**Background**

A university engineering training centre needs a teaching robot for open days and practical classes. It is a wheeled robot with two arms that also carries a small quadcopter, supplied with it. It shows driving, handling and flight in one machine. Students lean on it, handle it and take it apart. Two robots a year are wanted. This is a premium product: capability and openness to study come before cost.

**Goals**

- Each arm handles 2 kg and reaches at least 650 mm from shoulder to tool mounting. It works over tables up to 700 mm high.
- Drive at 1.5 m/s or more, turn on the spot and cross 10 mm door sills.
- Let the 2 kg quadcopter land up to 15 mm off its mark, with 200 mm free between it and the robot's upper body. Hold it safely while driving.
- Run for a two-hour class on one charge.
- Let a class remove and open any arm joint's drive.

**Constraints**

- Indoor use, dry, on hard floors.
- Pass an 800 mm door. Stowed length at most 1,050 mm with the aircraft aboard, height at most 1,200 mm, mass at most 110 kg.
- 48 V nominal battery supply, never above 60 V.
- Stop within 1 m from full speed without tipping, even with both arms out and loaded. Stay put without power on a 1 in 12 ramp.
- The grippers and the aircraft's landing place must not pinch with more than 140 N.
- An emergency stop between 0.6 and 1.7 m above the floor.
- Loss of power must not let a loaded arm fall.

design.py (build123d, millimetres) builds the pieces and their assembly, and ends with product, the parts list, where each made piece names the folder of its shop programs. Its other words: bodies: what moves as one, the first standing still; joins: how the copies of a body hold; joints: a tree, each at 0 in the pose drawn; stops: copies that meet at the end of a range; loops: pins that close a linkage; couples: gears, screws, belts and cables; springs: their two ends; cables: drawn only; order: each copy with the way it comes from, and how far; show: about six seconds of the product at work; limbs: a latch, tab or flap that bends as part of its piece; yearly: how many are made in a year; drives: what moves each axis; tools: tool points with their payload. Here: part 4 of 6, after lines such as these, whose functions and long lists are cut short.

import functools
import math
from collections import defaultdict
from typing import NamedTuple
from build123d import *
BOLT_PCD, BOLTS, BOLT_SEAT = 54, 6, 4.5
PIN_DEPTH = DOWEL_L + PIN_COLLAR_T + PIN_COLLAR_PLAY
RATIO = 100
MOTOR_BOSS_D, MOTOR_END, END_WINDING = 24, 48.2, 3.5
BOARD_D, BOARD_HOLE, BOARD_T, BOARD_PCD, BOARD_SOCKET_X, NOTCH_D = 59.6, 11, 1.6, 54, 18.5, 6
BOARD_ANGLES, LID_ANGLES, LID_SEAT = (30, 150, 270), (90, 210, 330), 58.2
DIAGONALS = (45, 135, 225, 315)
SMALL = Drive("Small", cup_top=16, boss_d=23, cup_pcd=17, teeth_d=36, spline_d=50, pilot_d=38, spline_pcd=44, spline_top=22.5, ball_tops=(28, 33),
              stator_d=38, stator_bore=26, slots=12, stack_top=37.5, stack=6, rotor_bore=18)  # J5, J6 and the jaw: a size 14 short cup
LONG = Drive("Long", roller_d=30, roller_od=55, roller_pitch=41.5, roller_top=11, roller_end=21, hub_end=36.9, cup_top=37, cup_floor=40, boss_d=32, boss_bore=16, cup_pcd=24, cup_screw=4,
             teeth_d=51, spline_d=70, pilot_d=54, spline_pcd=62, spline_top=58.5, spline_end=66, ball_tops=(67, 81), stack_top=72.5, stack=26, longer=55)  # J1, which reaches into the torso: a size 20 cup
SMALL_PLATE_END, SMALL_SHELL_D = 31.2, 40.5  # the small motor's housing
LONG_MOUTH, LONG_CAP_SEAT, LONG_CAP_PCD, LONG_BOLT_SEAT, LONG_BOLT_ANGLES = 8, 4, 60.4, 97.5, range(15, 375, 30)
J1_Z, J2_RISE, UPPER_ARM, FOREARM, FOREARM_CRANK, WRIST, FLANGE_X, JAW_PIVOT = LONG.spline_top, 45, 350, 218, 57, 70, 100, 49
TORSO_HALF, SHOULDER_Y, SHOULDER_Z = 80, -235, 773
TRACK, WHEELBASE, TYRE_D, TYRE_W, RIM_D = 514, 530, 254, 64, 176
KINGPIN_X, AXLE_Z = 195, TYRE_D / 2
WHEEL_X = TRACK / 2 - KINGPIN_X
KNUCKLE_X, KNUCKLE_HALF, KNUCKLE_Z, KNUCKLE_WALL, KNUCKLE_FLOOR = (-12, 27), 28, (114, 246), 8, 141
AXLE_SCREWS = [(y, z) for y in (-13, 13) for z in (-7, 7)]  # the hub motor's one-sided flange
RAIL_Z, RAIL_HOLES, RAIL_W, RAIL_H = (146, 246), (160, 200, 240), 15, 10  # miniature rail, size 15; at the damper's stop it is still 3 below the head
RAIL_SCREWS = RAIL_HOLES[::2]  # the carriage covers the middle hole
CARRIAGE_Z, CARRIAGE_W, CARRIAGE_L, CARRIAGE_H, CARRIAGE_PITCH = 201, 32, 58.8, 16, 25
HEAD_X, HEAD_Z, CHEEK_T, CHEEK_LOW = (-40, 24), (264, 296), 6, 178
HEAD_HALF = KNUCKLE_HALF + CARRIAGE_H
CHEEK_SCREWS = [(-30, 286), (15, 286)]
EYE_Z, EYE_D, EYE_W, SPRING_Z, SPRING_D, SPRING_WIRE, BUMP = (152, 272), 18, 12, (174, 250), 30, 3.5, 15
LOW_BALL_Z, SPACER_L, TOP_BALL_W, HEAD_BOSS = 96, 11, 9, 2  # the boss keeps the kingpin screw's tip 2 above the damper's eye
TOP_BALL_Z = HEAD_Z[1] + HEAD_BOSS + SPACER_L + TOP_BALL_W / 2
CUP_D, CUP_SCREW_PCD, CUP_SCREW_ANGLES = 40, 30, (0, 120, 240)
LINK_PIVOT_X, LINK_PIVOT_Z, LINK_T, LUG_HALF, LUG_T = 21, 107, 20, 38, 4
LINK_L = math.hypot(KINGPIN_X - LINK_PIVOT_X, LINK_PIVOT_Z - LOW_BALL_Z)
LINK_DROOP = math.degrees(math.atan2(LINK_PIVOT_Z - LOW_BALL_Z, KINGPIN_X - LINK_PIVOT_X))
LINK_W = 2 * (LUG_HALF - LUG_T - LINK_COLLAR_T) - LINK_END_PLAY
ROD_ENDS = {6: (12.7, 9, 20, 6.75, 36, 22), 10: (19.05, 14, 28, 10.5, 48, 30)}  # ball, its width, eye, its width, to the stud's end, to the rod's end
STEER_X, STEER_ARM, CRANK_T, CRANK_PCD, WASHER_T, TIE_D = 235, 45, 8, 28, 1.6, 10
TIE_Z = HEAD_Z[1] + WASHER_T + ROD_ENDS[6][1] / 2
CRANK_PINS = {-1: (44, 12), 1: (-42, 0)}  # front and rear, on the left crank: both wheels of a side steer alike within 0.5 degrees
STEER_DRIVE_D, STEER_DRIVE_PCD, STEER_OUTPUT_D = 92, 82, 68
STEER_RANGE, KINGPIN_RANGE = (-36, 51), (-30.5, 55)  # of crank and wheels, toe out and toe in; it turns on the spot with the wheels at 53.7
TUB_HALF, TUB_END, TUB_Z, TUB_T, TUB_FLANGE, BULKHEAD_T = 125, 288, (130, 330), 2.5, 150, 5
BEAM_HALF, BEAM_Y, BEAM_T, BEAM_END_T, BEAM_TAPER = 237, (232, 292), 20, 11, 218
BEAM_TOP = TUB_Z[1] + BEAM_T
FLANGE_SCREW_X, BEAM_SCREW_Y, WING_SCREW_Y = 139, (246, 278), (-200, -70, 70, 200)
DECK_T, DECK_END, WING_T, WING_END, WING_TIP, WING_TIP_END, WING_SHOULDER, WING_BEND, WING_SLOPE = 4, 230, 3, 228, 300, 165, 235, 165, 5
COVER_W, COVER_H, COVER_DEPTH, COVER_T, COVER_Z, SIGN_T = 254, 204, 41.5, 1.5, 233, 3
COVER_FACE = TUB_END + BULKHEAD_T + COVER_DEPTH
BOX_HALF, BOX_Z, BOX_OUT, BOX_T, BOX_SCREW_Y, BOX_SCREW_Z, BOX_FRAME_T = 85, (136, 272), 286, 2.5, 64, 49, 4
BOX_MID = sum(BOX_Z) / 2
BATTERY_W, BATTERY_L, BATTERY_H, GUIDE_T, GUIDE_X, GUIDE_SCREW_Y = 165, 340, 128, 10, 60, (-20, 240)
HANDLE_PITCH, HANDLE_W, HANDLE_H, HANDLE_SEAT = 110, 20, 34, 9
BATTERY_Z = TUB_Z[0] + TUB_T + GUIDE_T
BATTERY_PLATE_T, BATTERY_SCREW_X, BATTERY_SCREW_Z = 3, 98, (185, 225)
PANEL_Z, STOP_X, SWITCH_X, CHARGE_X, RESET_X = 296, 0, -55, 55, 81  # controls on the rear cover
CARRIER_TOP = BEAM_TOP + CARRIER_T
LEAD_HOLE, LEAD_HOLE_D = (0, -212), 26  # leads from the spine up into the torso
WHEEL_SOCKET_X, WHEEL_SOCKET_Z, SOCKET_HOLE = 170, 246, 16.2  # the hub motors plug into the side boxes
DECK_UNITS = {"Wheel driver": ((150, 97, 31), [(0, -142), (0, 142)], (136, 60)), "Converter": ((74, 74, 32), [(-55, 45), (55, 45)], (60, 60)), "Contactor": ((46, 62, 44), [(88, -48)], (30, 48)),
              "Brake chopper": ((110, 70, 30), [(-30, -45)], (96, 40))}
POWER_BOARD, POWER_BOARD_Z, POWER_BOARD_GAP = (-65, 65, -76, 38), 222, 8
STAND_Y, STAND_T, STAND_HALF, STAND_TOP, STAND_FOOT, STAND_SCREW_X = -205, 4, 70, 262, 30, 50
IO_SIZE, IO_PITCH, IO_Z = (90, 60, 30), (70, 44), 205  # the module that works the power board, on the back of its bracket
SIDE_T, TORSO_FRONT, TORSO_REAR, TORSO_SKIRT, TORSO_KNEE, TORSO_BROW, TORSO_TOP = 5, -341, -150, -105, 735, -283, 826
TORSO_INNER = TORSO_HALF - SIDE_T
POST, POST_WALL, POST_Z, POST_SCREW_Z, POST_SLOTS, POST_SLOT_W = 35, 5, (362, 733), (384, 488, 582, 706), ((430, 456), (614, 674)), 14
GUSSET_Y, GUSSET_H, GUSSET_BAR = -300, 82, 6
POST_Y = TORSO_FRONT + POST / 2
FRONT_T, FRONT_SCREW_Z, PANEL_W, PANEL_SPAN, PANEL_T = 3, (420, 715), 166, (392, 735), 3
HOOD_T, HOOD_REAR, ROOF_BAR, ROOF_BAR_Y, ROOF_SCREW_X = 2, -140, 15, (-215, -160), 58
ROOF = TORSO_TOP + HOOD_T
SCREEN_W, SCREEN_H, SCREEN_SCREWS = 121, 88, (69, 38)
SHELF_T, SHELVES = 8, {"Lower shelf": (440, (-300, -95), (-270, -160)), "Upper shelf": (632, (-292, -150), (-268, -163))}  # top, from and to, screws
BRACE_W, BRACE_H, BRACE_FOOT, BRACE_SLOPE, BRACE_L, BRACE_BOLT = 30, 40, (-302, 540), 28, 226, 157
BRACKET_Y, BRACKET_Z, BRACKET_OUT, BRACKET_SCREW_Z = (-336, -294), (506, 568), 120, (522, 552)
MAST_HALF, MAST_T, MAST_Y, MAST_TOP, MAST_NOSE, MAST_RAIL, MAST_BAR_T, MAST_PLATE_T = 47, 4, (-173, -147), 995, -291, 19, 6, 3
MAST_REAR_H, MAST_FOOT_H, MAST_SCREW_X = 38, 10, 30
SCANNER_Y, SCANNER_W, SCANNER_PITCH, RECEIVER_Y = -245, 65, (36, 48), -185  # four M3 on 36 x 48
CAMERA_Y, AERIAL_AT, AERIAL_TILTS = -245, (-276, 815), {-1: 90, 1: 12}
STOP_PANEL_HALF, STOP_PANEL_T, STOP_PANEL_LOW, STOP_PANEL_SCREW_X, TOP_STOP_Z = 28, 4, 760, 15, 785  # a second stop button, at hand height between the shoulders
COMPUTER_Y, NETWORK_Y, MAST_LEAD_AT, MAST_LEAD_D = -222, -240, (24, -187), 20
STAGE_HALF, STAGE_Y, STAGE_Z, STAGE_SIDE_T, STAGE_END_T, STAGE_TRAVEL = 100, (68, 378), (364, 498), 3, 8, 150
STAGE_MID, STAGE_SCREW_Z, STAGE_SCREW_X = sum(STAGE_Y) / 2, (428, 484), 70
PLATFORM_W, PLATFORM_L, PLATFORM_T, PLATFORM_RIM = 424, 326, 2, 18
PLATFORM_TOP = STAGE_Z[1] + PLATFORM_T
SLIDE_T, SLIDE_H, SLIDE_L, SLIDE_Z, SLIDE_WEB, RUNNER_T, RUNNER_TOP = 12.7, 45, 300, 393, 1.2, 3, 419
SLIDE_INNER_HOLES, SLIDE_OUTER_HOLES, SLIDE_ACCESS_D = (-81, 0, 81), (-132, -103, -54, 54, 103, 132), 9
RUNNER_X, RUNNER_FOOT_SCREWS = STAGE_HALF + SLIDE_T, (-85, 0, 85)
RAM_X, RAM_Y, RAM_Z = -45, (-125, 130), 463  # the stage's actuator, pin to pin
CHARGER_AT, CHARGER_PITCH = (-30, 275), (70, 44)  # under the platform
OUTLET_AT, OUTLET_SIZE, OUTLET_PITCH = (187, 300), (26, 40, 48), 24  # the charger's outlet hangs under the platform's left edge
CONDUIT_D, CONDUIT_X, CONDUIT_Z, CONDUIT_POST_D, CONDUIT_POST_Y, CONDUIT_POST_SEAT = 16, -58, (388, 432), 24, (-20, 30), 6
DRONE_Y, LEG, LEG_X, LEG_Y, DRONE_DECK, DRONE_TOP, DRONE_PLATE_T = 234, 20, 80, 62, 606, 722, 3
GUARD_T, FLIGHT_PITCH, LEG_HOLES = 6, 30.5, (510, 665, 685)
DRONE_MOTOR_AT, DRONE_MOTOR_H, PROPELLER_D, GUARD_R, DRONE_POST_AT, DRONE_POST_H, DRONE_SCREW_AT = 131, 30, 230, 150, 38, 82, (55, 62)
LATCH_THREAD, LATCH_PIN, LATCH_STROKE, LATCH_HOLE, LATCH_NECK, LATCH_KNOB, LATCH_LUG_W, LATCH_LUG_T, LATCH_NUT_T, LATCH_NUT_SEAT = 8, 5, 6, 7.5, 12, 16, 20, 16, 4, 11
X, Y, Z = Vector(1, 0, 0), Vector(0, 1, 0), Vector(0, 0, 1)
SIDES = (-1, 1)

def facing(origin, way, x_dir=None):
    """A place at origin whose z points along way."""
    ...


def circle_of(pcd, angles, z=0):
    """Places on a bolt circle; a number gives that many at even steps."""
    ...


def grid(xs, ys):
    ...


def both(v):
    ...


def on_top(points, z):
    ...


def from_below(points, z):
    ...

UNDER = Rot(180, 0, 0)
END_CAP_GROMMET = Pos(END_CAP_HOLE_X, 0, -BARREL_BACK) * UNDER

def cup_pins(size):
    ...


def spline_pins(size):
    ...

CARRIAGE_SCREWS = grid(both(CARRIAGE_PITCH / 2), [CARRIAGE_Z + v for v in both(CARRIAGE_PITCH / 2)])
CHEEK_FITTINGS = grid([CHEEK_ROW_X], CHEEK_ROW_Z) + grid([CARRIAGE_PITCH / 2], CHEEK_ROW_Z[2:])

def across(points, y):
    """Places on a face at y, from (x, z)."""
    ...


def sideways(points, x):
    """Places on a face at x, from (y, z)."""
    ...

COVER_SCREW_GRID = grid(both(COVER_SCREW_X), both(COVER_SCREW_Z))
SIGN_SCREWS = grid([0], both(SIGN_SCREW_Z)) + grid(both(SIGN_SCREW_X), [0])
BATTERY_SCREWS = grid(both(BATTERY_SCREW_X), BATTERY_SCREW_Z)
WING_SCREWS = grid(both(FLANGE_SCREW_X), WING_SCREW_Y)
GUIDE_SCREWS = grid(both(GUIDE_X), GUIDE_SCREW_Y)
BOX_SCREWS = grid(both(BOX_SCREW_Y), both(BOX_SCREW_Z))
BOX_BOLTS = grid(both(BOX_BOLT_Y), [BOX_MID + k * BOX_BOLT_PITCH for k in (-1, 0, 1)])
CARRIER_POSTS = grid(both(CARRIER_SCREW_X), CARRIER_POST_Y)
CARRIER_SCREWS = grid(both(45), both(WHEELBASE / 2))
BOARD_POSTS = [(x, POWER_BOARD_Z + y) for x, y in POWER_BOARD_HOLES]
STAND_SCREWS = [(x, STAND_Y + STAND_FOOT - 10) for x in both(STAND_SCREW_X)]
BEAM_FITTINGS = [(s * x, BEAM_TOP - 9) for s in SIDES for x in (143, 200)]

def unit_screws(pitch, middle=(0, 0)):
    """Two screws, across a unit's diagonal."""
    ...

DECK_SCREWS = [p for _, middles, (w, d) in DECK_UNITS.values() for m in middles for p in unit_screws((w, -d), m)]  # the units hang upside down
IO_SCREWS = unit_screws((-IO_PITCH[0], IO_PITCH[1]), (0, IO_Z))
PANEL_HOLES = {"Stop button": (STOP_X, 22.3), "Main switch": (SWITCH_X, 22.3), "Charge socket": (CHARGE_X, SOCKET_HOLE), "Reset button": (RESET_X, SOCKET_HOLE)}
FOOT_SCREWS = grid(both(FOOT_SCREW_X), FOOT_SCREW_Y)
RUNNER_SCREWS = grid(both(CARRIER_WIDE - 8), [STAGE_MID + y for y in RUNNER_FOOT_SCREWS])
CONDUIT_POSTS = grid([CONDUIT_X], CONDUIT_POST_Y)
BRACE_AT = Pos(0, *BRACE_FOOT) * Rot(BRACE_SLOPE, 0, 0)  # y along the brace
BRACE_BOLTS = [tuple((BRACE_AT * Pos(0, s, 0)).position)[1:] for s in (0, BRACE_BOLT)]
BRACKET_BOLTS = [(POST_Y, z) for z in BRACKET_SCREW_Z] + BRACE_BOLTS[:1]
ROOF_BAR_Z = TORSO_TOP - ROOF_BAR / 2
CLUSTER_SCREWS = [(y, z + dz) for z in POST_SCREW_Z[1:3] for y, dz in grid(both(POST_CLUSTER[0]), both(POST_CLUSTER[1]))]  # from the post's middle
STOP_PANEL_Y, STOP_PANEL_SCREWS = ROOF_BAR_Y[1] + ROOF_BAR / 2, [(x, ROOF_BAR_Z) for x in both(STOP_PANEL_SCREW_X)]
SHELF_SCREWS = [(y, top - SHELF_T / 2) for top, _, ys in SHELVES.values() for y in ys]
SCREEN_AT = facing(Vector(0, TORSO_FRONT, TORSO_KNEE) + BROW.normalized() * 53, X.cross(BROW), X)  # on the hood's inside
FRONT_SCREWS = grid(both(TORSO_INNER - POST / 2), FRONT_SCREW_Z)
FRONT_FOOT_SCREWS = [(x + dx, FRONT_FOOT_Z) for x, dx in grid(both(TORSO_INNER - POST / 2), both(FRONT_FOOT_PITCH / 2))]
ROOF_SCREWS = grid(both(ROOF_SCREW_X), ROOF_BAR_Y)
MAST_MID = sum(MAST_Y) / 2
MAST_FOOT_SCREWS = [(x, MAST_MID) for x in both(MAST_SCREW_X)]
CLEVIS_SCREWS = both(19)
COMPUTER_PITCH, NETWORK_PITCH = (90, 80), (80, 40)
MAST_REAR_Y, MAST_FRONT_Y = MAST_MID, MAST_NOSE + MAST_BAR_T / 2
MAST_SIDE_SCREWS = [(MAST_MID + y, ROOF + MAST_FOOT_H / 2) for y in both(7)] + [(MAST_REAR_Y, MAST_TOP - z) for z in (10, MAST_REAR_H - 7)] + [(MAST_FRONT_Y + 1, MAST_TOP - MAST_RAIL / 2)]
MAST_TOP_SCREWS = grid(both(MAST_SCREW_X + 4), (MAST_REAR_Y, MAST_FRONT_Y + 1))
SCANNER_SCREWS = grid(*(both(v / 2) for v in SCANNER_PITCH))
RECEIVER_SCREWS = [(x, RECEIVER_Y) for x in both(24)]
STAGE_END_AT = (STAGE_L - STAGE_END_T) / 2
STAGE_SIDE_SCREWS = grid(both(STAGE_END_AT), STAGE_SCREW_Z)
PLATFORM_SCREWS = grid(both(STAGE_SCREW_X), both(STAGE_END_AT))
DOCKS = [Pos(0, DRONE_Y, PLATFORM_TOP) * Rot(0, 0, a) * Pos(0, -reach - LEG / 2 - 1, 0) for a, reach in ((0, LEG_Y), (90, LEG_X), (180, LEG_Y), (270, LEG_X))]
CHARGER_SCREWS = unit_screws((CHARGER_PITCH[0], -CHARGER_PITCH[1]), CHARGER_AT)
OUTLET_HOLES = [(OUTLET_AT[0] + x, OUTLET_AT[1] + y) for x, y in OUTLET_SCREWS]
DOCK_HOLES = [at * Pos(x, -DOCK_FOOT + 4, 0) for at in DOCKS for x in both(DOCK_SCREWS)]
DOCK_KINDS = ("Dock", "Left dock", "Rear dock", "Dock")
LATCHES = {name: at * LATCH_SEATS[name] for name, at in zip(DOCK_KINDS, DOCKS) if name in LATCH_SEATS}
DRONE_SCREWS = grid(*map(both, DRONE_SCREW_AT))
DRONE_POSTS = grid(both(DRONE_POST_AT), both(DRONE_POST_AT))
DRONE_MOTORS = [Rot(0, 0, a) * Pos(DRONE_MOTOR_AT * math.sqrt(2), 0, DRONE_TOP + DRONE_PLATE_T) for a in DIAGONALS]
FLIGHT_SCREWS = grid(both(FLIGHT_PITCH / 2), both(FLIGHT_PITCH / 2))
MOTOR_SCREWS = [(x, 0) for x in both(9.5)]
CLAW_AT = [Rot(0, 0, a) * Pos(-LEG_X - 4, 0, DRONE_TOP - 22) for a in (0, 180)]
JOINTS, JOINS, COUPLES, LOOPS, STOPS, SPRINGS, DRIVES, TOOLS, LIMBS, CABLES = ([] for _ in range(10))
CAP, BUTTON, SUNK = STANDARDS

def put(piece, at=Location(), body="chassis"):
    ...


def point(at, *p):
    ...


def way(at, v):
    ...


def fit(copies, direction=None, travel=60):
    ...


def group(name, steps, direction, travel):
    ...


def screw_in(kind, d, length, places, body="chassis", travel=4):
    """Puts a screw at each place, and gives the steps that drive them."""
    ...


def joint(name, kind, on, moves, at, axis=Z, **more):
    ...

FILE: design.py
def cable(d, *stops, finish="black rubber"):
    """stops: (body, frame, point, direction), the last two in that frame."""
    CABLES.append({"d": d, "finish": finish, "through": [[body, point(at, *p), way(at, Vector(v).normalized())] for body, at, p, v in stops]})


UP, DOWN, AHEAD, BACK = [0, 0, 1], [0, 0, -1], [0, -1, 0], [0, 1, 0]
HANDS = {"right": -1, "left": 1}
ENDS = {"rear": 1, "front": -1}
WHEELS, CORNER_FRAMES = [], {}


def half_turn(s):
    return Rot(0, 0, 90 - 90 * s)


def upright(y, s=-1, z=0):
    """The place of a plate that is drawn in x and z, with its thickness toward s times y."""
    return facing((0, y, z), s * Y, -s * X)


def build_spine():
    """The welded spine with its steering drives."""
    tub = put("Spine tub")
    steps = [fit(tub)]
    for s in SIDES:
        bulkhead, bracket, box = put("Bulkhead", upright(s * TUB_END, s)), put("Link bracket", Pos(0, s * WHEELBASE / 2, 0)), put("Side box", half_turn(s))
        frame = put("Side box frame", half_turn(s) * facing((BOX_OUT - BOX_FRAME_T, 0, BOX_MID), X, Y))
        JOINS.extend([[bulkhead, tub, "weld"], [bracket, tub, "weld"], [frame, box, "weld"]])  # MIG
        steps += [fit(bulkhead, [0, s, 0]), fit(bracket, DOWN), *group(f"side box {s}", [fit(box), fit(frame, [s, 0, 0])], [s, 0, 0], 40),
                  *screw_in(BUTTON, 5, 16, sideways(BOX_BOLTS, s * (TUB_HALF + BOX_T))), fit([put("Flange nut", p * UNDER) for p in sideways(BOX_BOLTS, s * (TUB_HALF - TUB_T))], [-s, 0, 0], 14)]
    for side, s in HANDS.items():
        at, crank = half_turn(s) * Pos(STEER_X, 0, BOX_Z[1] - BOX_T), f"{side} crank"
        drive, top = [put("Steering drive case", at), put("Steering drive output", at, crank)], half_turn(s) * Pos(STEER_X, 0, HEAD_Z[1])
        joint(f"{side} steering", "hinge", "chassis", crank, top, -s * Z, range=list(STEER_RANGE))
        DRIVES.append({"joint": f"{side} steering", "by": drive, "rated": 30, "peak": 60, "speed": 120, "brake": False})
        for e in SIDES:
            wall = across([(s * WHEEL_SOCKET_X, WHEEL_SOCKET_Z)], e * BOX_HALF)[0]
            steps += [fit(put("Wheel socket", wall), [0, e, 0], 20), fit(put("Socket ring", wall * Pos(0, 0, -BOX_T) * UNDER), [0, -e, 0], 16)]
        steps += [fit(drive, DOWN, 160), *screw_in(BUTTON, 4, 10, [at * p for p in circle_of(STEER_DRIVE_PCD, 6, BOX_T)]), fit(put("Steering crank" if s > 0 else "Right steering crank", top, crank), UP, 10),
                  *screw_in(SUNK, 4, 16, [top * p for p in circle_of(CRANK_PCD, DIAGONALS)], crank), fit(put("Side box lid", half_turn(s)), [s, 0, 0], 170),
                  *screw_in(BUTTON, 4, 8, [half_turn(s) * p for p in sideways([(y, BOX_MID + z) for y, z in BOX_SCREWS], BOX_OUT + 2)])]
    board_y = STAND_Y - POWER_BOARD_GAP
    steps += [*group("power board", [fit(put("Board bracket")), fit(put("IO module", upright(STAND_Y + STAND_T, 1, IO_Z)), BACK), *screw_in(BUTTON, 4, 10, across(IO_SCREWS, STAND_Y)),
                                     fit([put("Board spacer", p) for p in across(BOARD_POSTS, STAND_Y)], AHEAD, 10), fit(put("Power board", upright(board_y, -1, POWER_BOARD_Z)), AHEAD),
                                     *screw_in(CAP, 3, 6, across(BOARD_POSTS, board_y - BOARD_T))], UP, 200), *screw_in(BUTTON, 4, 8, from_below(STAND_SCREWS, TUB_Z[0]))]
    steps += [fit([put("Battery guide", Pos(x, 0, BATTERY_Z - GUIDE_T)) for x in both(GUIDE_X)], UP, 200), fit([put("Washer M4", p) for p in from_below(GUIDE_SCREWS, TUB_Z[0])], DOWN, 10),
              *screw_in(BUTTON, 4, 12, from_below(GUIDE_SCREWS, TUB_Z[0] - 0.8))]
    return steps


def build_deck():
    """The deck is the heat sink of the electronics that hang under it."""
    under, top = TUB_Z[1], TUB_Z[1] + DECK_T
    steps = [fit(put("Deck", Pos(0, 0, under))), fit(put("Grommet", Pos(*LEAD_HOLE, under)), UP, 10),
             fit([put(name, facing((*m, under), -Z, X)) for name, (_, middles, _) in DECK_UNITS.items() for m in middles], DOWN),
             *screw_in(BUTTON, 4, 12, on_top(DECK_SCREWS, top))]
    steps = group("deck", steps, UP, 70)
    for s in SIDES:
        steps += group(f"beam {s}", [fit(put("Cross beam", half_turn(s))), *screw_in(BUTTON, 4, 6, [half_turn(s) * facing((x, BEAM_Y[0], z), -Y) for x, z in BEAM_FITTINGS])], UP, 60)
    return [*steps, *screw_in(CAP, 6, 12, from_below(grid(both(FLANGE_SCREW_X), [s * y for s in SIDES for y in BEAM_SCREW_Y]), under - TUB_T))]


def build_corner(side, end):
    """A strut under its ball joint, with wheel, lower link and tie rod."""
    s, e, name = HANDS[side], ENDS[end], f"{end} {side}"
    at = Pos(s * KINGPIN_X, e * WHEELBASE / 2, 0) * half_turn(s)
    strut, knuckle, wheel, link, tie = (f"{name} {n}" for n in ("strut", "knuckle", "wheel", "link", "tie rod"))
    crank, out, along = f"{side} crank", way(at, X), way(at, Y)
    top, hub = at * Pos(0, 0, TOP_BALL_Z), at * facing((WHEEL_X, 0, AXLE_Z), X, Y)
    # kingpin, link and tie rod list the angles that the linkage uses, not all that their balls and bushes allow
    joint(f"{name} kingpin", "ball", "chassis", strut, top, Z, range={"tilt": [-1, 1], "lean": [-1, 1], "turn": sorted(v * s * e for v in KINGPIN_RANGE)})
    joint(f"{name} spring", "slide", strut, knuckle, at * Pos(0, 0, CARRIAGE_Z), Z, range=[-BUMP, BUMP])
    joint(wheel, "hinge", knuckle, wheel, hub, s * Z)

    stator, turning = put("Hub motor stator", hub, knuckle), [put(p, hub, wheel) for p in ("Hub motor rim", "Hub motor outer cover", "Hub motor inner cover", "Tyre")]
    brake = [put("Hub brake", hub, knuckle), put("Hub brake disc", hub, wheel)]
    DRIVES.append({"joint": wheel, "by": [stator, turning[0]], "rated": 15, "peak": 40, "speed": 720, "brake": True})  # the motors reach 900; the wheel drivers cap them at 1.6 m/s, for the stopping distance
    WHEELS.append([wheel, turning[-1]])
    kind = "Damper" if e > 0 else "Front damper"
    damper = [put(f"{kind} body", at, knuckle), put(f"{kind} rod", at, strut), put(f"{kind} spring", at * Pos(0, 0, SPRING_Z[0]), knuckle)]
    SPRINGS.append({"copy": damper[2], "from": [knuckle, point(at, 0, 0, SPRING_Z[0])], "to": [strut, point(at, 0, 0, SPRING_Z[1])]})
    STOPS.extend({"joint": f"{name} spring", "at": v, "between": damper[:2]} for v in both(BUMP))
    cup, race, ball = put("Strut cup", at), put("Top bearing race", top), put("Top bearing ball", top, strut)
    carrier, pin = put("Knuckle", at, knuckle), put("Damper pin", at * facing((0, 0.5 - KNUCKLE_HALF, EYE_Z[0]), Y), knuckle)
    JOINS.extend([[race, cup, "glue"], [pin, carrier, "press"], [pin, damper[0], "press"]])  # the race goes in with retaining compound
    steps = [fit(carrier), fit([stator, *turning, *brake], out, 20), *screw_in(CAP, 6, 45, [at * p for p in sideways([(y, AXLE_Z + z) for y, z in AXLE_SCREWS], KNUCKLE_X[0])], knuckle),
             fit(damper, way(at, -X), 40), fit(pin, along, 60)]
    for k in SIDES:
        face = at * half_turn(k)
        steps += [fit([put("Strut rail", face, knuckle), put("Strut carriage", face, strut)], way(face, Y), 20)]
    steps = [*steps, *screw_in(CAP, 3, 12, [at * p for k in SIDES for p in across([(0, z) for z in RAIL_SCREWS], k * (KNUCKLE_HALF + RAIL_H - 4.5))], knuckle), fit(put("Strut head", at, strut), UP, 25),
             *(fit(put("Strut cheek", at * upright(k * HEAD_HALF + CHEEK_T * (k > 0)), strut), way(at, k * Y), 10) for k in SIDES),
             *screw_in(CAP, 3, 10, [at * p for k in SIDES for p in across(CARRIAGE_SCREWS, k * (HEAD_HALF + CHEEK_T))], strut),
             *screw_in(CAP, 3, 6, [at * p for k in SIDES for p in across(CHEEK_FITTINGS, k * (HEAD_HALF + CHEEK_T))], strut),
             *screw_in(BUTTON, 5, 16, [at * p for k in SIDES for p in across(CHEEK_SCREWS, k * (HEAD_HALF + CHEEK_T))], strut),
             *screw_in(CAP, 8, 110, [at * p for p in across([(0, EYE_Z[1])], -HEAD_HALF - CHEEK_T)], strut), fit(put("Pivot nut", at * across([(0, EYE_Z[1])], HEAD_HALF + CHEEK_T)[0], strut), along, 14),
             fit(put("Ball spacer", at * facing((0, 0, TOP_BALL_Z - TOP_BALL_W / 2), -Z), strut), UP, 10),
             *group(f"{name} cup", [fit(cup), fit([race, ball], DOWN, 12)], UP, 10), *screw_in(CAP, 10, 35, [top * Pos(0, 0, TOP_BALL_W / 2)], strut, 20)]
    steps = [*group(f"{name} strut", steps, out, 150), *screw_in(SUNK, 5, 30, [at * p for p in circle_of(CUP_SCREW_PCD, CUP_SCREW_ANGLES, BEAM_TOP)])]

    pivot = Pos(s * LINK_PIVOT_X, e * WHEELBASE / 2, LINK_PIVOT_Z) * half_turn(s)
    arm, low = pivot * Rot(0, LINK_DROOP, 0), at * Pos(0, 0, LOW_BALL_Z)
    joint(link, "hinge", "chassis", link, pivot, -Y, range=[-4.9, 4.9])
    LOOPS.append({"between": [link, knuckle], "type": "ball", "at": point(low), "axis": UP})
    bar, bushes = put("Lower link", arm, link), [put("Link bush", arm * across([(0, 0)], k * LINK_W / 2)[0], link) for k in SIDES]
    JOINS.extend([bush, bar, "press"] for bush in bushes)
    eye = [put("Link end", arm * Pos(LINK_L, 0, 0), link), put("Link end ball", low, knuckle)]
    head = Pos(s * LINK_PIVOT_X, e * (WHEELBASE / 2 + LUG_HALF), LINK_PIVOT_Z) * facing((0, 0, 0), e * Y)
    steps += [fit(put("Ball spacer", low * Pos(0, 0, ROD_ENDS[10][1] / 2), knuckle), DOWN, 20),
              *group(link, [fit(bar), *(fit(bush, way(arm, k * Y), 12) for k, bush in zip(SIDES, bushes)), fit(put("Link nut", arm * facing((LINK_L - ROD_ENDS[10][5], 0, 0), X, Y), link), way(arm, X), 10),
                            fit(eye, way(arm, X), 30)], DOWN, 40),
              fit(put("Link pin", head), [0, e, 0], 100), fit(put("Pivot nut", head * Pos(0, 0, -2 * LUG_HALF) * UNDER), [0, -e, 0], 16),
              *screw_in(CAP, 10, 40, [low * facing((0, 0, -ROD_ENDS[10][1] / 2), -Z)], knuckle)]

    a, b = Vector(s * (STEER_X + CRANK_PINS[e][0]), CRANK_PINS[e][1], TIE_Z), Vector(s * (KINGPIN_X + STEER_ARM), e * WHEELBASE / 2, TIE_Z)
    run, half = (b - a).normalized(), ROD_ENDS[6][1] / 2
    joint(tie, "ball", crank, tie, Pos(a), Z, range={"tilt": [-3, 3], "lean": [-3, 3], "turn": [-60, 60]})
    LOOPS.append({"between": [tie, strut], "type": "ball", "at": point(Pos(b)), "axis": UP})
    rod = [fit(put("Rear tie rod" if e > 0 else "Tie rod", facing(a, run, Z.cross(run)), tie))]
    for p, body, k in ((a, crank, -1), (b, strut, 1)):
        rod += [fit(put("Tie nut", facing(p - run * k * ROD_ENDS[6][5], run * k, Z.cross(run)), tie), list(run * k), 6),
                fit([put("Tie end", facing(p, Z, run * k), tie), put("Tie end ball", Pos(p), body)], list(run * k), 22)]
    steps += [fit([put("Tie washer", Pos(p.X, p.Y, HEAD_Z[1]), body) for p, body in ((a, crank), (b, strut))]) | {"path": [[0, 0, 3], [s * 130, 0, 0]]}, *group(tie, rod, out, 80),
              *screw_in(CAP, 6, 20, [Pos(a + Z * half)], crank), *screw_in(CAP, 6, 20, [Pos(b + Z * half)], strut)]
    CORNER_FRAMES[name] = at, hub
    return steps


def close_chassis():
    """Battery, covers, wings and the carrier of the upper works."""
    face, deck, mid = TUB_END + BULKHEAD_T, TUB_Z[1] + DECK_T, BATTERY_Z + BATTERY_H / 2
    steps = group("battery", [fit(put("Battery", Pos(0, face, BATTERY_Z))), fit(put("Battery plate", upright(face, 1)), BACK), fit(put("Battery handle", upright(face + BATTERY_PLATE_T, 1, mid)), BACK),
                              *screw_in(CAP, 5, 20, across([(x, mid) for x in both(HANDLE_PITCH / 2)], face + BATTERY_PLATE_T + HANDLE_SEAT), travel=30)], BACK, BATTERY_L + 30)
    steps += screw_in(BUTTON, 5, 10, across(BATTERY_SCREWS, face + BATTERY_PLATE_T))
    corners = [(x, COVER_Z + z) for x, z in COVER_SCREW_GRID]
    for s in SIDES:
        steps.append(fit([put("Cover spacer", p) for p in across(corners, s * face)], [0, s, 0], 12))
    rear, controls = upright(COVER_FACE, -1, COVER_Z), []
    for name, (x, hole) in PANEL_HOLES.items():
        at = facing((x, COVER_FACE, PANEL_Z), Y, X)
        controls += [fit(put(name, at), BACK), fit(put("Socket ring" if hole == SOCKET_HOLE else "Panel ring", at * Pos(0, 0, -COVER_T) * UNDER), AHEAD)]
    steps += [*group("rear cover", [fit(put("Rear cover", rear)), *controls], BACK, 60), *screw_in(BUTTON, 5, 12, across(corners, COVER_FACE)),
              fit(put("Front cover", upright(-COVER_FACE, 1, COVER_Z)), AHEAD), fit(put("Front plate", upright(-COVER_FACE, -1, COVER_Z)), AHEAD), *screw_in(BUTTON, 5, 12, across(corners, -COVER_FACE - SIGN_T)),
              *screw_in(BUTTON, 3, 6, across([(x, COVER_Z + z) for x, z in SIGN_SCREWS], -COVER_FACE - SIGN_T)),
              fit([put("Wing", half_turn(s) * Pos(0, 0, deck)) for s in SIDES], UP), *screw_in(BUTTON, 5, 16, on_top(WING_SCREWS, deck + WING_T)),
              fit([put("Flange nut", p) for p in from_below(WING_SCREWS, TUB_Z[1] - TUB_T)], DOWN, 12),
              fit([put("Carrier spacer", p) for p in on_top(CARRIER_POSTS, deck)], UP, 12), fit(put("Carrier", Pos(0, 0, BEAM_TOP)), UP),
              *screw_in(CAP, 8, 20, on_top(CARRIER_SCREWS, CARRIER_TOP)), *screw_in(SUNK, 4, 16, on_top(CARRIER_POSTS, CARRIER_TOP)),
              fit([put("Conduit post", p) for p in on_top(CONDUIT_POSTS, CARRIER_TOP)], UP), *screw_in(CAP, 5, 12, on_top(CONDUIT_POSTS, CARRIER_TOP + CONDUIT_POST_SEAT), travel=22)]
    return steps


def both_sides(points, x):
    return [p for s in SIDES for p in sideways(points, s * x)]


def gusseted(name, plate, gussets, s):
    """Steps that weld gussets into a bent plate; TIG."""
    JOINS.extend([g, plate, "weld"] for g in gussets)
    return group(name, [fit(plate), fit(gussets, [s, 0, 0], 40)], [s, 0, 0], 60)


def build_torso():
    left, right = (gusseted(f"torso side {side}", put(f"Torso side {side}"), [put("Torso gusset", upright(GUSSET_Y, -s, CARRIER_TOP + SIDE_T) * Pos(TORSO_HALF, 0, 0))], s) for side, s in (("left", 1), ("right", -1)))
    steps = left
    for name, unit, y, pitch in (("Lower shelf", "Network switch", NETWORK_Y, NETWORK_PITCH), ("Upper shelf", "Computer", COMPUTER_Y, COMPUTER_PITCH)):
        top = SHELVES[name][0]
        steps += group(name.lower(), [fit(put(name)), fit(put(unit, Pos(0, y, top)), UP), *screw_in(BUTTON, 4, 16, from_below(unit_screws(pitch, (0, y)), top - SHELF_T))], [-1, 0, 0], 30)
    inner, post_holes = (TORSO_HALF + BRACKET_OUT) / 2, [(POST_Y, z) for z in POST_SCREW_Z]
    steps += [fit([put("Roof bar", Pos(0, y, ROOF_BAR_Z)) for y in ROOF_BAR_Y], [-1, 0, 0]), fit([put("Torso post", Pos(s * (TORSO_INNER - POST / 2), POST_Y, 0)) for s in SIDES], AHEAD),
              *right, *screw_in(BUTTON, 4, 12, both_sides(SHELF_SCREWS, TORSO_HALF)), *screw_in(BUTTON, 5, 10, both_sides(post_holes, TORSO_HALF)),
              *screw_in(BUTTON, 3, 10, both_sides([(POST_Y + y, z) for y, z in CLUSTER_SCREWS], TORSO_HALF)),
              *screw_in(SUNK, 5, 12, both_sides([(ROOF_BAR_Y[0], ROOF_BAR_Z)], TORSO_HALF)), *screw_in(BUTTON, 5, 12, both_sides([(ROOF_BAR_Y[1], ROOF_BAR_Z)], TORSO_HALF))]
    steps = [*group("torso", steps, UP, 30), *screw_in(CAP, 5, 10, on_top(FOOT_SCREWS, CARRIER_TOP + SIDE_T))]
    for s in SIDES:
        steps += [fit([put("Brace bracket", Pos(s * inner, 0, 0)), put("Brace washer", sideways(BRACE_BOLTS[1:], s * TORSO_HALF)[0])], [s, 0, 0]), fit(put("Torso brace", Pos(s * inner, 0, 0) * BRACE_AT), way(BRACE_AT, Y), 40),
                  *(fit(put("Brace sleeve", sideways([bolt], s * inner)[0]), way(BRACE_AT, Y), BRACE_L) for bolt in BRACE_BOLTS),
                  fit([put("Washer M5", p) for p in sideways(BRACKET_BOLTS, s * BRACKET_OUT)], [s, 0, 0], 10)]
    front, panel = put("Torso front", upright(TORSO_FRONT)), put("White panel", upright(TORSO_FRONT - FRONT_T))
    JOINS.append([panel, front, "glue"])  # double-sided tape, which peels off
    steps += [*screw_in(CAP, 5, 55, both_sides(BRACKET_BOLTS[:2], BRACKET_OUT + 1)), *screw_in(CAP, 5, 50, both_sides(BRACKET_BOLTS[2:], BRACKET_OUT + 1)),
              *screw_in(CAP, 5, 40, both_sides(BRACE_BOLTS[1:], inner + BRACE_W / 2)), fit(front, AHEAD), *screw_in(SUNK, 4, 8, across(FRONT_SCREWS, TORSO_FRONT - FRONT_T)),
              *screw_in(BUTTON, 3, 8, across(FRONT_FOOT_SCREWS, TORSO_FRONT - FRONT_T)), fit(panel, AHEAD)]

    camera = Pos(0, CAMERA_Y, ROOF)
    gimbal = [put("Camera base", camera), put("Camera yoke", camera, "camera yoke"), put("Camera head", camera, "camera head")]
    joint("camera pan", "hinge", "chassis", "camera yoke", camera * Pos(0, 0, 10), Z, range=[-150, 150])
    joint("camera tilt", "hinge", "camera yoke", "camera head", camera * Pos(-12, 0, 50), X, range=[-30, 30])
    DRIVES.extend({"joint": f"camera {n}", "by": gimbal[k:k + 2], "rated": 0.03, "peak": 0.06, "speed": 120, "brake": False} for k, n in enumerate(("pan", "tilt")))
    steps += [*group("hood", [fit(put("Hood")), fit(put("Hood grommet", Pos(*MAST_LEAD_AT, TORSO_TOP)), UP, 10), fit(put("Screen", SCREEN_AT), way(SCREEN_AT, -Z), 10), *screw_in(BUTTON, 3, 6, [SCREEN_AT * Pos(x, y, HOOD_T) for x, y in grid(*map(both, SCREEN_SCREWS))]),
                              fit(gimbal, UP), *screw_in(BUTTON, 6, 6, from_below([(0, CAMERA_Y)], TORSO_TOP))], way(SCREEN_AT, Z), 40),
              *screw_in(BUTTON, 4, 12, on_top(ROOF_SCREWS, ROOF)), fit(put("Mast foot", Pos(0, MAST_MID, ROOF)), UP), *screw_in(CAP, 4, 20, on_top(MAST_FOOT_SCREWS, ROOF + MAST_FOOT_H))]
    top, scanner, receiver = MAST_TOP + MAST_PLATE_T, facing((0, SCANNER_Y, MAST_TOP), -Z, -X), Pos(0, RECEIVER_Y, MAST_TOP + MAST_PLATE_T)
    head = [fit(put("Mast plate", Pos(0, 0, MAST_TOP))), fit([put("Receiver", receiver), put("Receiver knob", receiver)], UP), *screw_in(BUTTON, 3, 8, from_below(RECEIVER_SCREWS, MAST_TOP)),
            fit([put("Scanner body", scanner), put("Scanner dome", scanner)], DOWN), *screw_in(SUNK, 3, 8, on_top([(x, SCANNER_Y + y) for x, y in SCANNER_SCREWS], top)),
            fit([put("Mast rear bar", upright(MAST_REAR_Y, -1, MAST_TOP)), put("Mast front bar", upright(MAST_FRONT_Y + 1, -1, MAST_TOP))], DOWN), *screw_in(BUTTON, 3, 6, on_top(MAST_TOP_SCREWS, top)),
            *(fit(put("Mast side", facing((s * MAST_HALF - MAST_T * (s > 0), 0, 0), X, Y)), [s, 0, 0]) for s in SIDES), *screw_in(BUTTON, 3, 10, both_sides(MAST_SIDE_SCREWS[2:], MAST_HALF))]
    return [*steps, *group("mast", head, UP, 20), *screw_in(BUTTON, 3, 10, both_sides(MAST_SIDE_SCREWS[:2], MAST_HALF))]


def fit_top_stop():
    """After the arms, whose nuts are reached from behind."""
    button = facing((0, STOP_PANEL_Y + STOP_PANEL_T, TOP_STOP_Z), Y, X)
    return [*group("stop panel", [fit(put("Stop panel", upright(STOP_PANEL_Y, 1))), fit(put("Stop button", button), BACK), fit(put("Panel ring", button * Pos(0, 0, -STOP_PANEL_T) * UNDER), AHEAD)], BACK, 60),
            *screw_in(BUTTON, 4, 12, [facing((x, STOP_PANEL_Y + STOP_PANEL_T, z), Y) for x, z in STOP_PANEL_SCREWS])]


def fit_aerials():
    return [fit(put("Aerial", facing((s * TORSO_HALF, *AERIAL_AT), s * X, Z.rotate(Axis.X, -tilt))), [s, 0, 0], 10) for s, tilt in AERIAL_TILTS.items()]


def build_stage():
    """The landing stage runs out to the rear on two slides."""
    mid, ram = Pos(0, STAGE_MID, 0), facing((RAM_X, RAM_Y[0], RAM_Z), Y, X)
    joint("stage", "slide", "chassis", "stage", Pos(0, STAGE_MID, SLIDE_Z), Y, range=[0, STAGE_TRAVEL])
    steps = [fit([put("Stage end", mid * upright(y), "stage") for y in both(STAGE_END_AT)])]
    for s in SIDES:
        at, inner, outer = mid * half_turn(s), *([(y, SLIDE_Z) for y in ys] for ys in (SLIDE_INNER_HOLES, SLIDE_OUTER_HOLES))
        slide, foot = at * Pos(STAGE_HALF, 0, SLIDE_Z), Pos(RUNNER_X + RUNNER_T, 0, CARRIER_TOP + RUNNER_T)
        side = [*gusseted(f"runner {s}", put("Stage runner", at), [put("Runner gusset", at * foot * upright(y)) for y in both((SLIDE_L - RUNNER_T) / 2)], s),
                fit([put("Slide inner", slide, "stage"), put("Slide outer", slide)], [-s, 0, 0]),
                *screw_in(BUTTON, 4, 10, [at * facing((RUNNER_X - SLIDE_WEB, y, z), -X) for y, z in outer], travel=15), fit([put("Slide nut", at * p) for p in sideways(outer, RUNNER_X + RUNNER_T)], [s, 0, 0], 10),
                fit(put("Stage side", mid * facing((s * STAGE_HALF - STAGE_SIDE_T * (s > 0), 0, 0), X, Y), "stage"), [-s, 0, 0]),
                *screw_in(BUTTON, 4, 10, [at * p for p in sideways(inner, STAGE_HALF + SLIDE_WEB)], "stage", 15),
                fit([put("Slide nut", at * facing((STAGE_HALF - STAGE_SIDE_T, y, z), -X), "stage") for y, z in inner], [-s, 0, 0], 10)]
        steps += group(f"stage side {s}", side, [s, 0, 0], 20)
    steps = [*group("stage", [*steps, *screw_in(BUTTON, 4, 10, [mid * p for p in both_sides(STAGE_SIDE_SCREWS, STAGE_HALF)], "stage")], UP, 30), *screw_in(CAP, 5, 8, on_top(RUNNER_SCREWS, CARRIER_TOP + RUNNER_T))]
    pusher, shelf = [put("Ram case", ram), put("Ram rod", ram, "stage")], SHELVES["Lower shelf"][0]
    # Its screw locks itself. The power board holds it to 1 A, or 120 N, which is less than the jaws may pinch; on a slope of 1 in 4 the stage asks about 30.
    DRIVES.append({"joint": "stage", "by": pusher, "rated": 110, "peak": 120, "speed": 25, "brake": True})
    STOPS.extend({"joint": "stage", "at": v, "between": pusher} for v in (0, STAGE_TRAVEL))
    steps += [fit(put("Fixed clevis", Pos(RAM_X, RAM_Y[0], shelf)), BACK, 60), *screw_in(CAP, 4, 16, on_top([(RAM_X + x, RAM_Y[0]) for x in CLEVIS_SCREWS], shelf + 8)),
              fit(pusher, BACK, 560),
              *screw_in(CAP, 6, 30, [facing((RAM_X + 14, RAM_Y[0], RAM_Z), X)]), fit(put("Stage clevis", facing((RAM_X, RAM_Y[1], STAGE_Z[1]), -Z, X), "stage"), UP),
              *screw_in(CAP, 6, 30, [facing((RAM_X + 14, RAM_Y[1], RAM_Z), X)], "stage"),
              *group("platform", [fit(put("Platform", Pos(0, STAGE_MID, PLATFORM_TOP) * Rot(0, 180, 0), "stage")), fit(put("Dock charger", facing((*CHARGER_AT, STAGE_Z[1]), -Z, X), "stage"), DOWN),
                                  fit(put("Charger outlet", Pos(*OUTLET_AT, STAGE_Z[1]), "stage"), DOWN), *screw_in(BUTTON, 4, 10, on_top(CHARGER_SCREWS + OUTLET_HOLES, PLATFORM_TOP), "stage"),
                                  fit([put(name, at, "stage") for name, at in zip(DOCK_KINDS, DOCKS)], UP),
                                  *(fit(put("Latch nut", at * Pos(0, 0, -LATCH_NUT_SEAT) * UNDER, "stage"), way(at, -Z), 10) for at in LATCHES.values()),
                                  *screw_in(CAP, 4, 16, [p * Pos(0, 0, 6) for p in DOCK_HOLES], "stage", 26), fit([put("Dock nut", p * Pos(0, 0, -PLATFORM_T) * UNDER, "stage") for p in DOCK_HOLES], DOWN, 12)], UP, 60),
              *screw_in(BUTTON, 4, 10, on_top([(x, STAGE_MID + y) for x, y in PLATFORM_SCREWS] + [(RAM_X + x, RAM_Y[1]) for x in CLEVIS_SCREWS], PLATFORM_TOP), "stage")]
    return steps

def build_drone():
    at, top = Pos(0, DRONE_Y, 0), DRONE_TOP + DRONE_PLATE_T
    roof = top + DRONE_POST_H

    def part(name, place=Location()):
        return put(name, at * place, "stage")

    def screws(d, length, places):
        return screw_in(CAP, d, length, [at * p for p in places], "stage")

    cage, battery, scanner = part("Drone cage"), part("Drone battery", Pos(0, 0, DRONE_DECK + 4)), Pos(0, 0, roof + DRONE_PLATE_T) * Rot(0, 0, 180)
    JOINS.append([cage, "Platform-1", "rests"])  # the drone flies off, but counts as part of the stage's body
    JOINS.append([battery, cage, "glue"])  # hook-and-loop tape, from which it lifts off
    rotors = []
    for k, (arm, angle) in enumerate(zip(DRONE_MOTORS, (70, 110, 100, 120)), 1):
        rotor, foot = f"propeller {k}", arm * Pos(0, 0, GUARD_T)
        hub = at * Pos(foot.position) * Pos(0, 0, DRONE_MOTOR_H + 6) * Rot(0, 0, angle)
        motor = [part("Drone motor stator", foot), put("Drone motor bell", at * foot, rotor)]
        joint(rotor, "hinge", "stage", rotor, at * foot * Pos(0, 0, 15))
        DRIVES.append({"joint": rotor, "by": motor, "rated": 0.1, "peak": 0.2, "speed": 54000, "brake": False})
        rotors += [fit(part("Propeller guard", arm), UP), fit(motor, UP), *screws(3, 12, [arm * p for p in from_below(MOTOR_SCREWS, -DRONE_PLATE_T)]), fit(put("Reverse propeller" if k % 2 else "Propeller", hub, rotor), UP),
                   fit(put("Propeller nut", hub * Pos(0, 0, 8), rotor), UP, 10)]
    steps = [fit(cage), fit(part("Drone camera", Pos(0, 0, DRONE_DECK)), DOWN, 110), *screws(3, 10, on_top(grid(both(22), (0,)), DRONE_DECK + 4)), fit(battery, UP, 120),
             fit(part("Drone frame", Pos(0, 0, DRONE_TOP)), UP), *screws(3, 18, from_below(DRONE_SCREWS, DRONE_TOP - 14)),
             *(fit(part("Drone claw", p), way(p, -X), 40) for p in CLAW_AT), *screws(3, 25, on_top(grid(both(LEG_X), both(20)), top)),
             *rotors, fit(part("Flight controller", Pos(0, 0, top)), UP), *screws(3, 8, on_top(FLIGHT_SCREWS, top + 5)),
             fit([part("Drone spacer", p) for p in on_top(DRONE_POSTS, top)], UP, 10),
             *group("drone scanner", [fit(part("Scanner plate", Pos(0, 0, roof))), fit([part("Scanner body", scanner), part("Scanner dome", scanner)], UP), *screws(3, 8, from_below(SCANNER_SCREWS, roof))], UP, 20),
             *screws(3, 8, on_top(DRONE_POSTS, roof + DRONE_PLATE_T))]
    return group("drone", steps, UP, 60)


def fit_latches():
    """Under 1 g along the floor, the drone pulls at one of their pins with 20 N."""
    steps = []
    for dock, at in LATCHES.items():
        name = f"{dock.lower()} latch"
        plunger = [put("Latch body", at, "stage"), put("Latch pin", at, name)]
        joint(name, "slide", "stage", name, at, range=[0, LATCH_STROKE])
        STOPS.extend({"joint": name, "at": v, "between": plunger} for v in (0, LATCH_STROKE))
        steps.append(fit(plunger, way(at, Z), 30))
    return steps


def cartridge(name, size, at, plate, housed, output, axis_name, sense, spaced):
    """One joint drive; spaced: spacers hold its board in place of screws. Gives the steps that build it on the bench, and its motor."""
    rotor, front, rear, more = f"{name} rotor", way(at, Z), way(at, -Z), size.longer
    back, long, small = at * Pos(0, 0, -more), size is LONG, size is SMALL

    def sized(place, body, *pieces, prefix=size.prefix):
        return [put(f"{prefix} {p.lower()}" if prefix else p, place, body) for p in pieces]

    housing = put("Arm base", at * Pos(0, 0, -J1_Z)) if long else sized(at, housed, "Bearing housing")[0]
    cap, outer = sized(at, housed, "Front cap", "Roller outer ring", prefix=size.prefix * long)
    inner, = sized(plate, output, "Roller inner ring", prefix=size.prefix * long)
    spline, motor, stator = sized(at, housed, "Circular spline", "Motor housing", "Joint stator")
    hub, cup = sized(plate, output, "Output hub", "Flexspline")
    shaft, magnets, cam = sized(at, rotor, "Rotor shaft", "Joint rotor", "Wave generator")
    seal, board = put("Output seal", at, housed), put("Joint board", back * Pos(0, 0, -MOTOR_END) * UNDER, housed)
    disc, tube_seal, output_ring = put("Code disc", back, rotor), put("Tube seal", back, rotor), put("Output magnet ring", plate * Pos(0, 0, -more), output)
    tube = [put("Lead tube", plate, output)] if long else []
    clamp = [put("Hub sleeve" if long else "Clamp disc", plate, output)] if size.prefix else []
    dowels = [put("Diamond pin", plate * p * Pos(0, 0, -PIN_DEPTH), output) for p in cup_pins(size)]
    keys = [put("Diamond pin", at * p * Pos(0, 0, -PIN_DEPTH), housed) for p in spline_pins(size)] if small else []
    spacers = [put("Joint spacer", at * p * UNDER, housed) for p in circle_of(BOARD_PCD, BOARD_ANGLES, -SMALL_PLATE_END)] if small else []
    balls = [[put("Ball bearing outer ring", at * Pos(0, 0, -top), housed), put("Ball bearing inner ring", at * Pos(0, 0, -top), rotor)] for top in size.ball_tops]
    JOINS.extend([[seal, cap, "press"], [tube_seal, shaft, "press"], [stator, motor, "glue"], [magnets, shaft, "glue"], [cam, shaft, "glue"], [disc, shaft, "glue"], [output_ring, (tube or [hub])[0], "glue"]])
    JOINS.extend([[d, hub, "press"] for d in dowels] + [[k, motor, "press"] for k in keys] + [[t, hub, "glue"] for t in tube])
    JOINS.extend(pair for outer_ring, inner_ring in balls for pair in ([outer_ring, motor, "glue"], [inner_ring, shaft, "glue"]))  # retaining compound
    joint(rotor, "hinge", housed, rotor, at * Pos(0, 0, -size.stack_top))
    COUPLES.append({"follows": rotor, "drive": axis_name, "ratio": -RATIO * sense, "between": [cam, cup], "unit": True})
    BOARDS.append((housed, back, size))
    cap_screws = screw_in(CAP, 2.5, 10, [at * p for p in circle_of(LONG_CAP_PCD, LONG_BOLT_ANGLES, -LONG_CAP_SEAT)]) if long else []
    bolts = [at * p * UNDER for p in circle_of(size.spline_pcd, LONG_BOLT_ANGLES, -LONG_BOLT_SEAT)] if long else [at * p for p in circle_of(BOLT_PCD, BOLTS, -BOLT_SEAT)]
    steps = [fit(housing), fit([outer, inner], front, 20), fit(hub, front, 50), fit(cap, front, 12), *cap_screws, fit(seal, front, 8), fit(dowels, rear, 55 + more),
             *(fit(p, rear, 40 + more) for p in (*tube, *clamp, cup)), *screw_in(BUTTON, size.cup_screw, 10 if long else 8, [plate * p * UNDER for p in circle_of(size.cup_pcd, 6, -size.cup_floor)], output), fit(spline, rear, 35 + more),
             *group(f"{name} motor", [fit(motor), *[fit(keys, front, 12)] * small, fit(balls[0], front, 10), fit(balls[1], rear, 25), fit(stator, rear, 25 + more),
                                      *group(f"{name} shaft", [fit(shaft), fit(tube_seal, rear, 5), fit(magnets, front, 30 + more), fit(disc, rear, 5)], rear, 35 + more), fit(cam, front, 12)], rear, 35 + more),
             *screw_in(CAP, 3, 45 if long else 30, bolts, housed), *[fit(spacers, rear, 8)] * small, fit(output_ring, rear, 8), fit(board, rear, 8)]
    on_board = [back * p * UNDER for p in circle_of(BOARD_PCD, BOARD_ANGLES, -MOTOR_END - BOARD_T)]
    steps += [fit([put("Lid spacer", p, housed) for p in on_board], rear, 10)] if spaced else screw_in(CAP, 2, 6, on_board, housed)
    if long:  # the arm's two leads are plugged and laid in the grommet before the cap goes on
        grommet = put("End cap grommet", back * END_CAP_GROMMET)
        steps += [*group(f"{name} end cap", [fit(put("End cap", back)), fit(grommet, rear, 10)], rear, 8), *screw_in(CAP, 2, 14, [back * p * UNDER for p in circle_of(BOARD_PCD, LID_ANGLES, -LID_SEAT)])]
    return group(name, steps, front, 65), [stator, magnets]
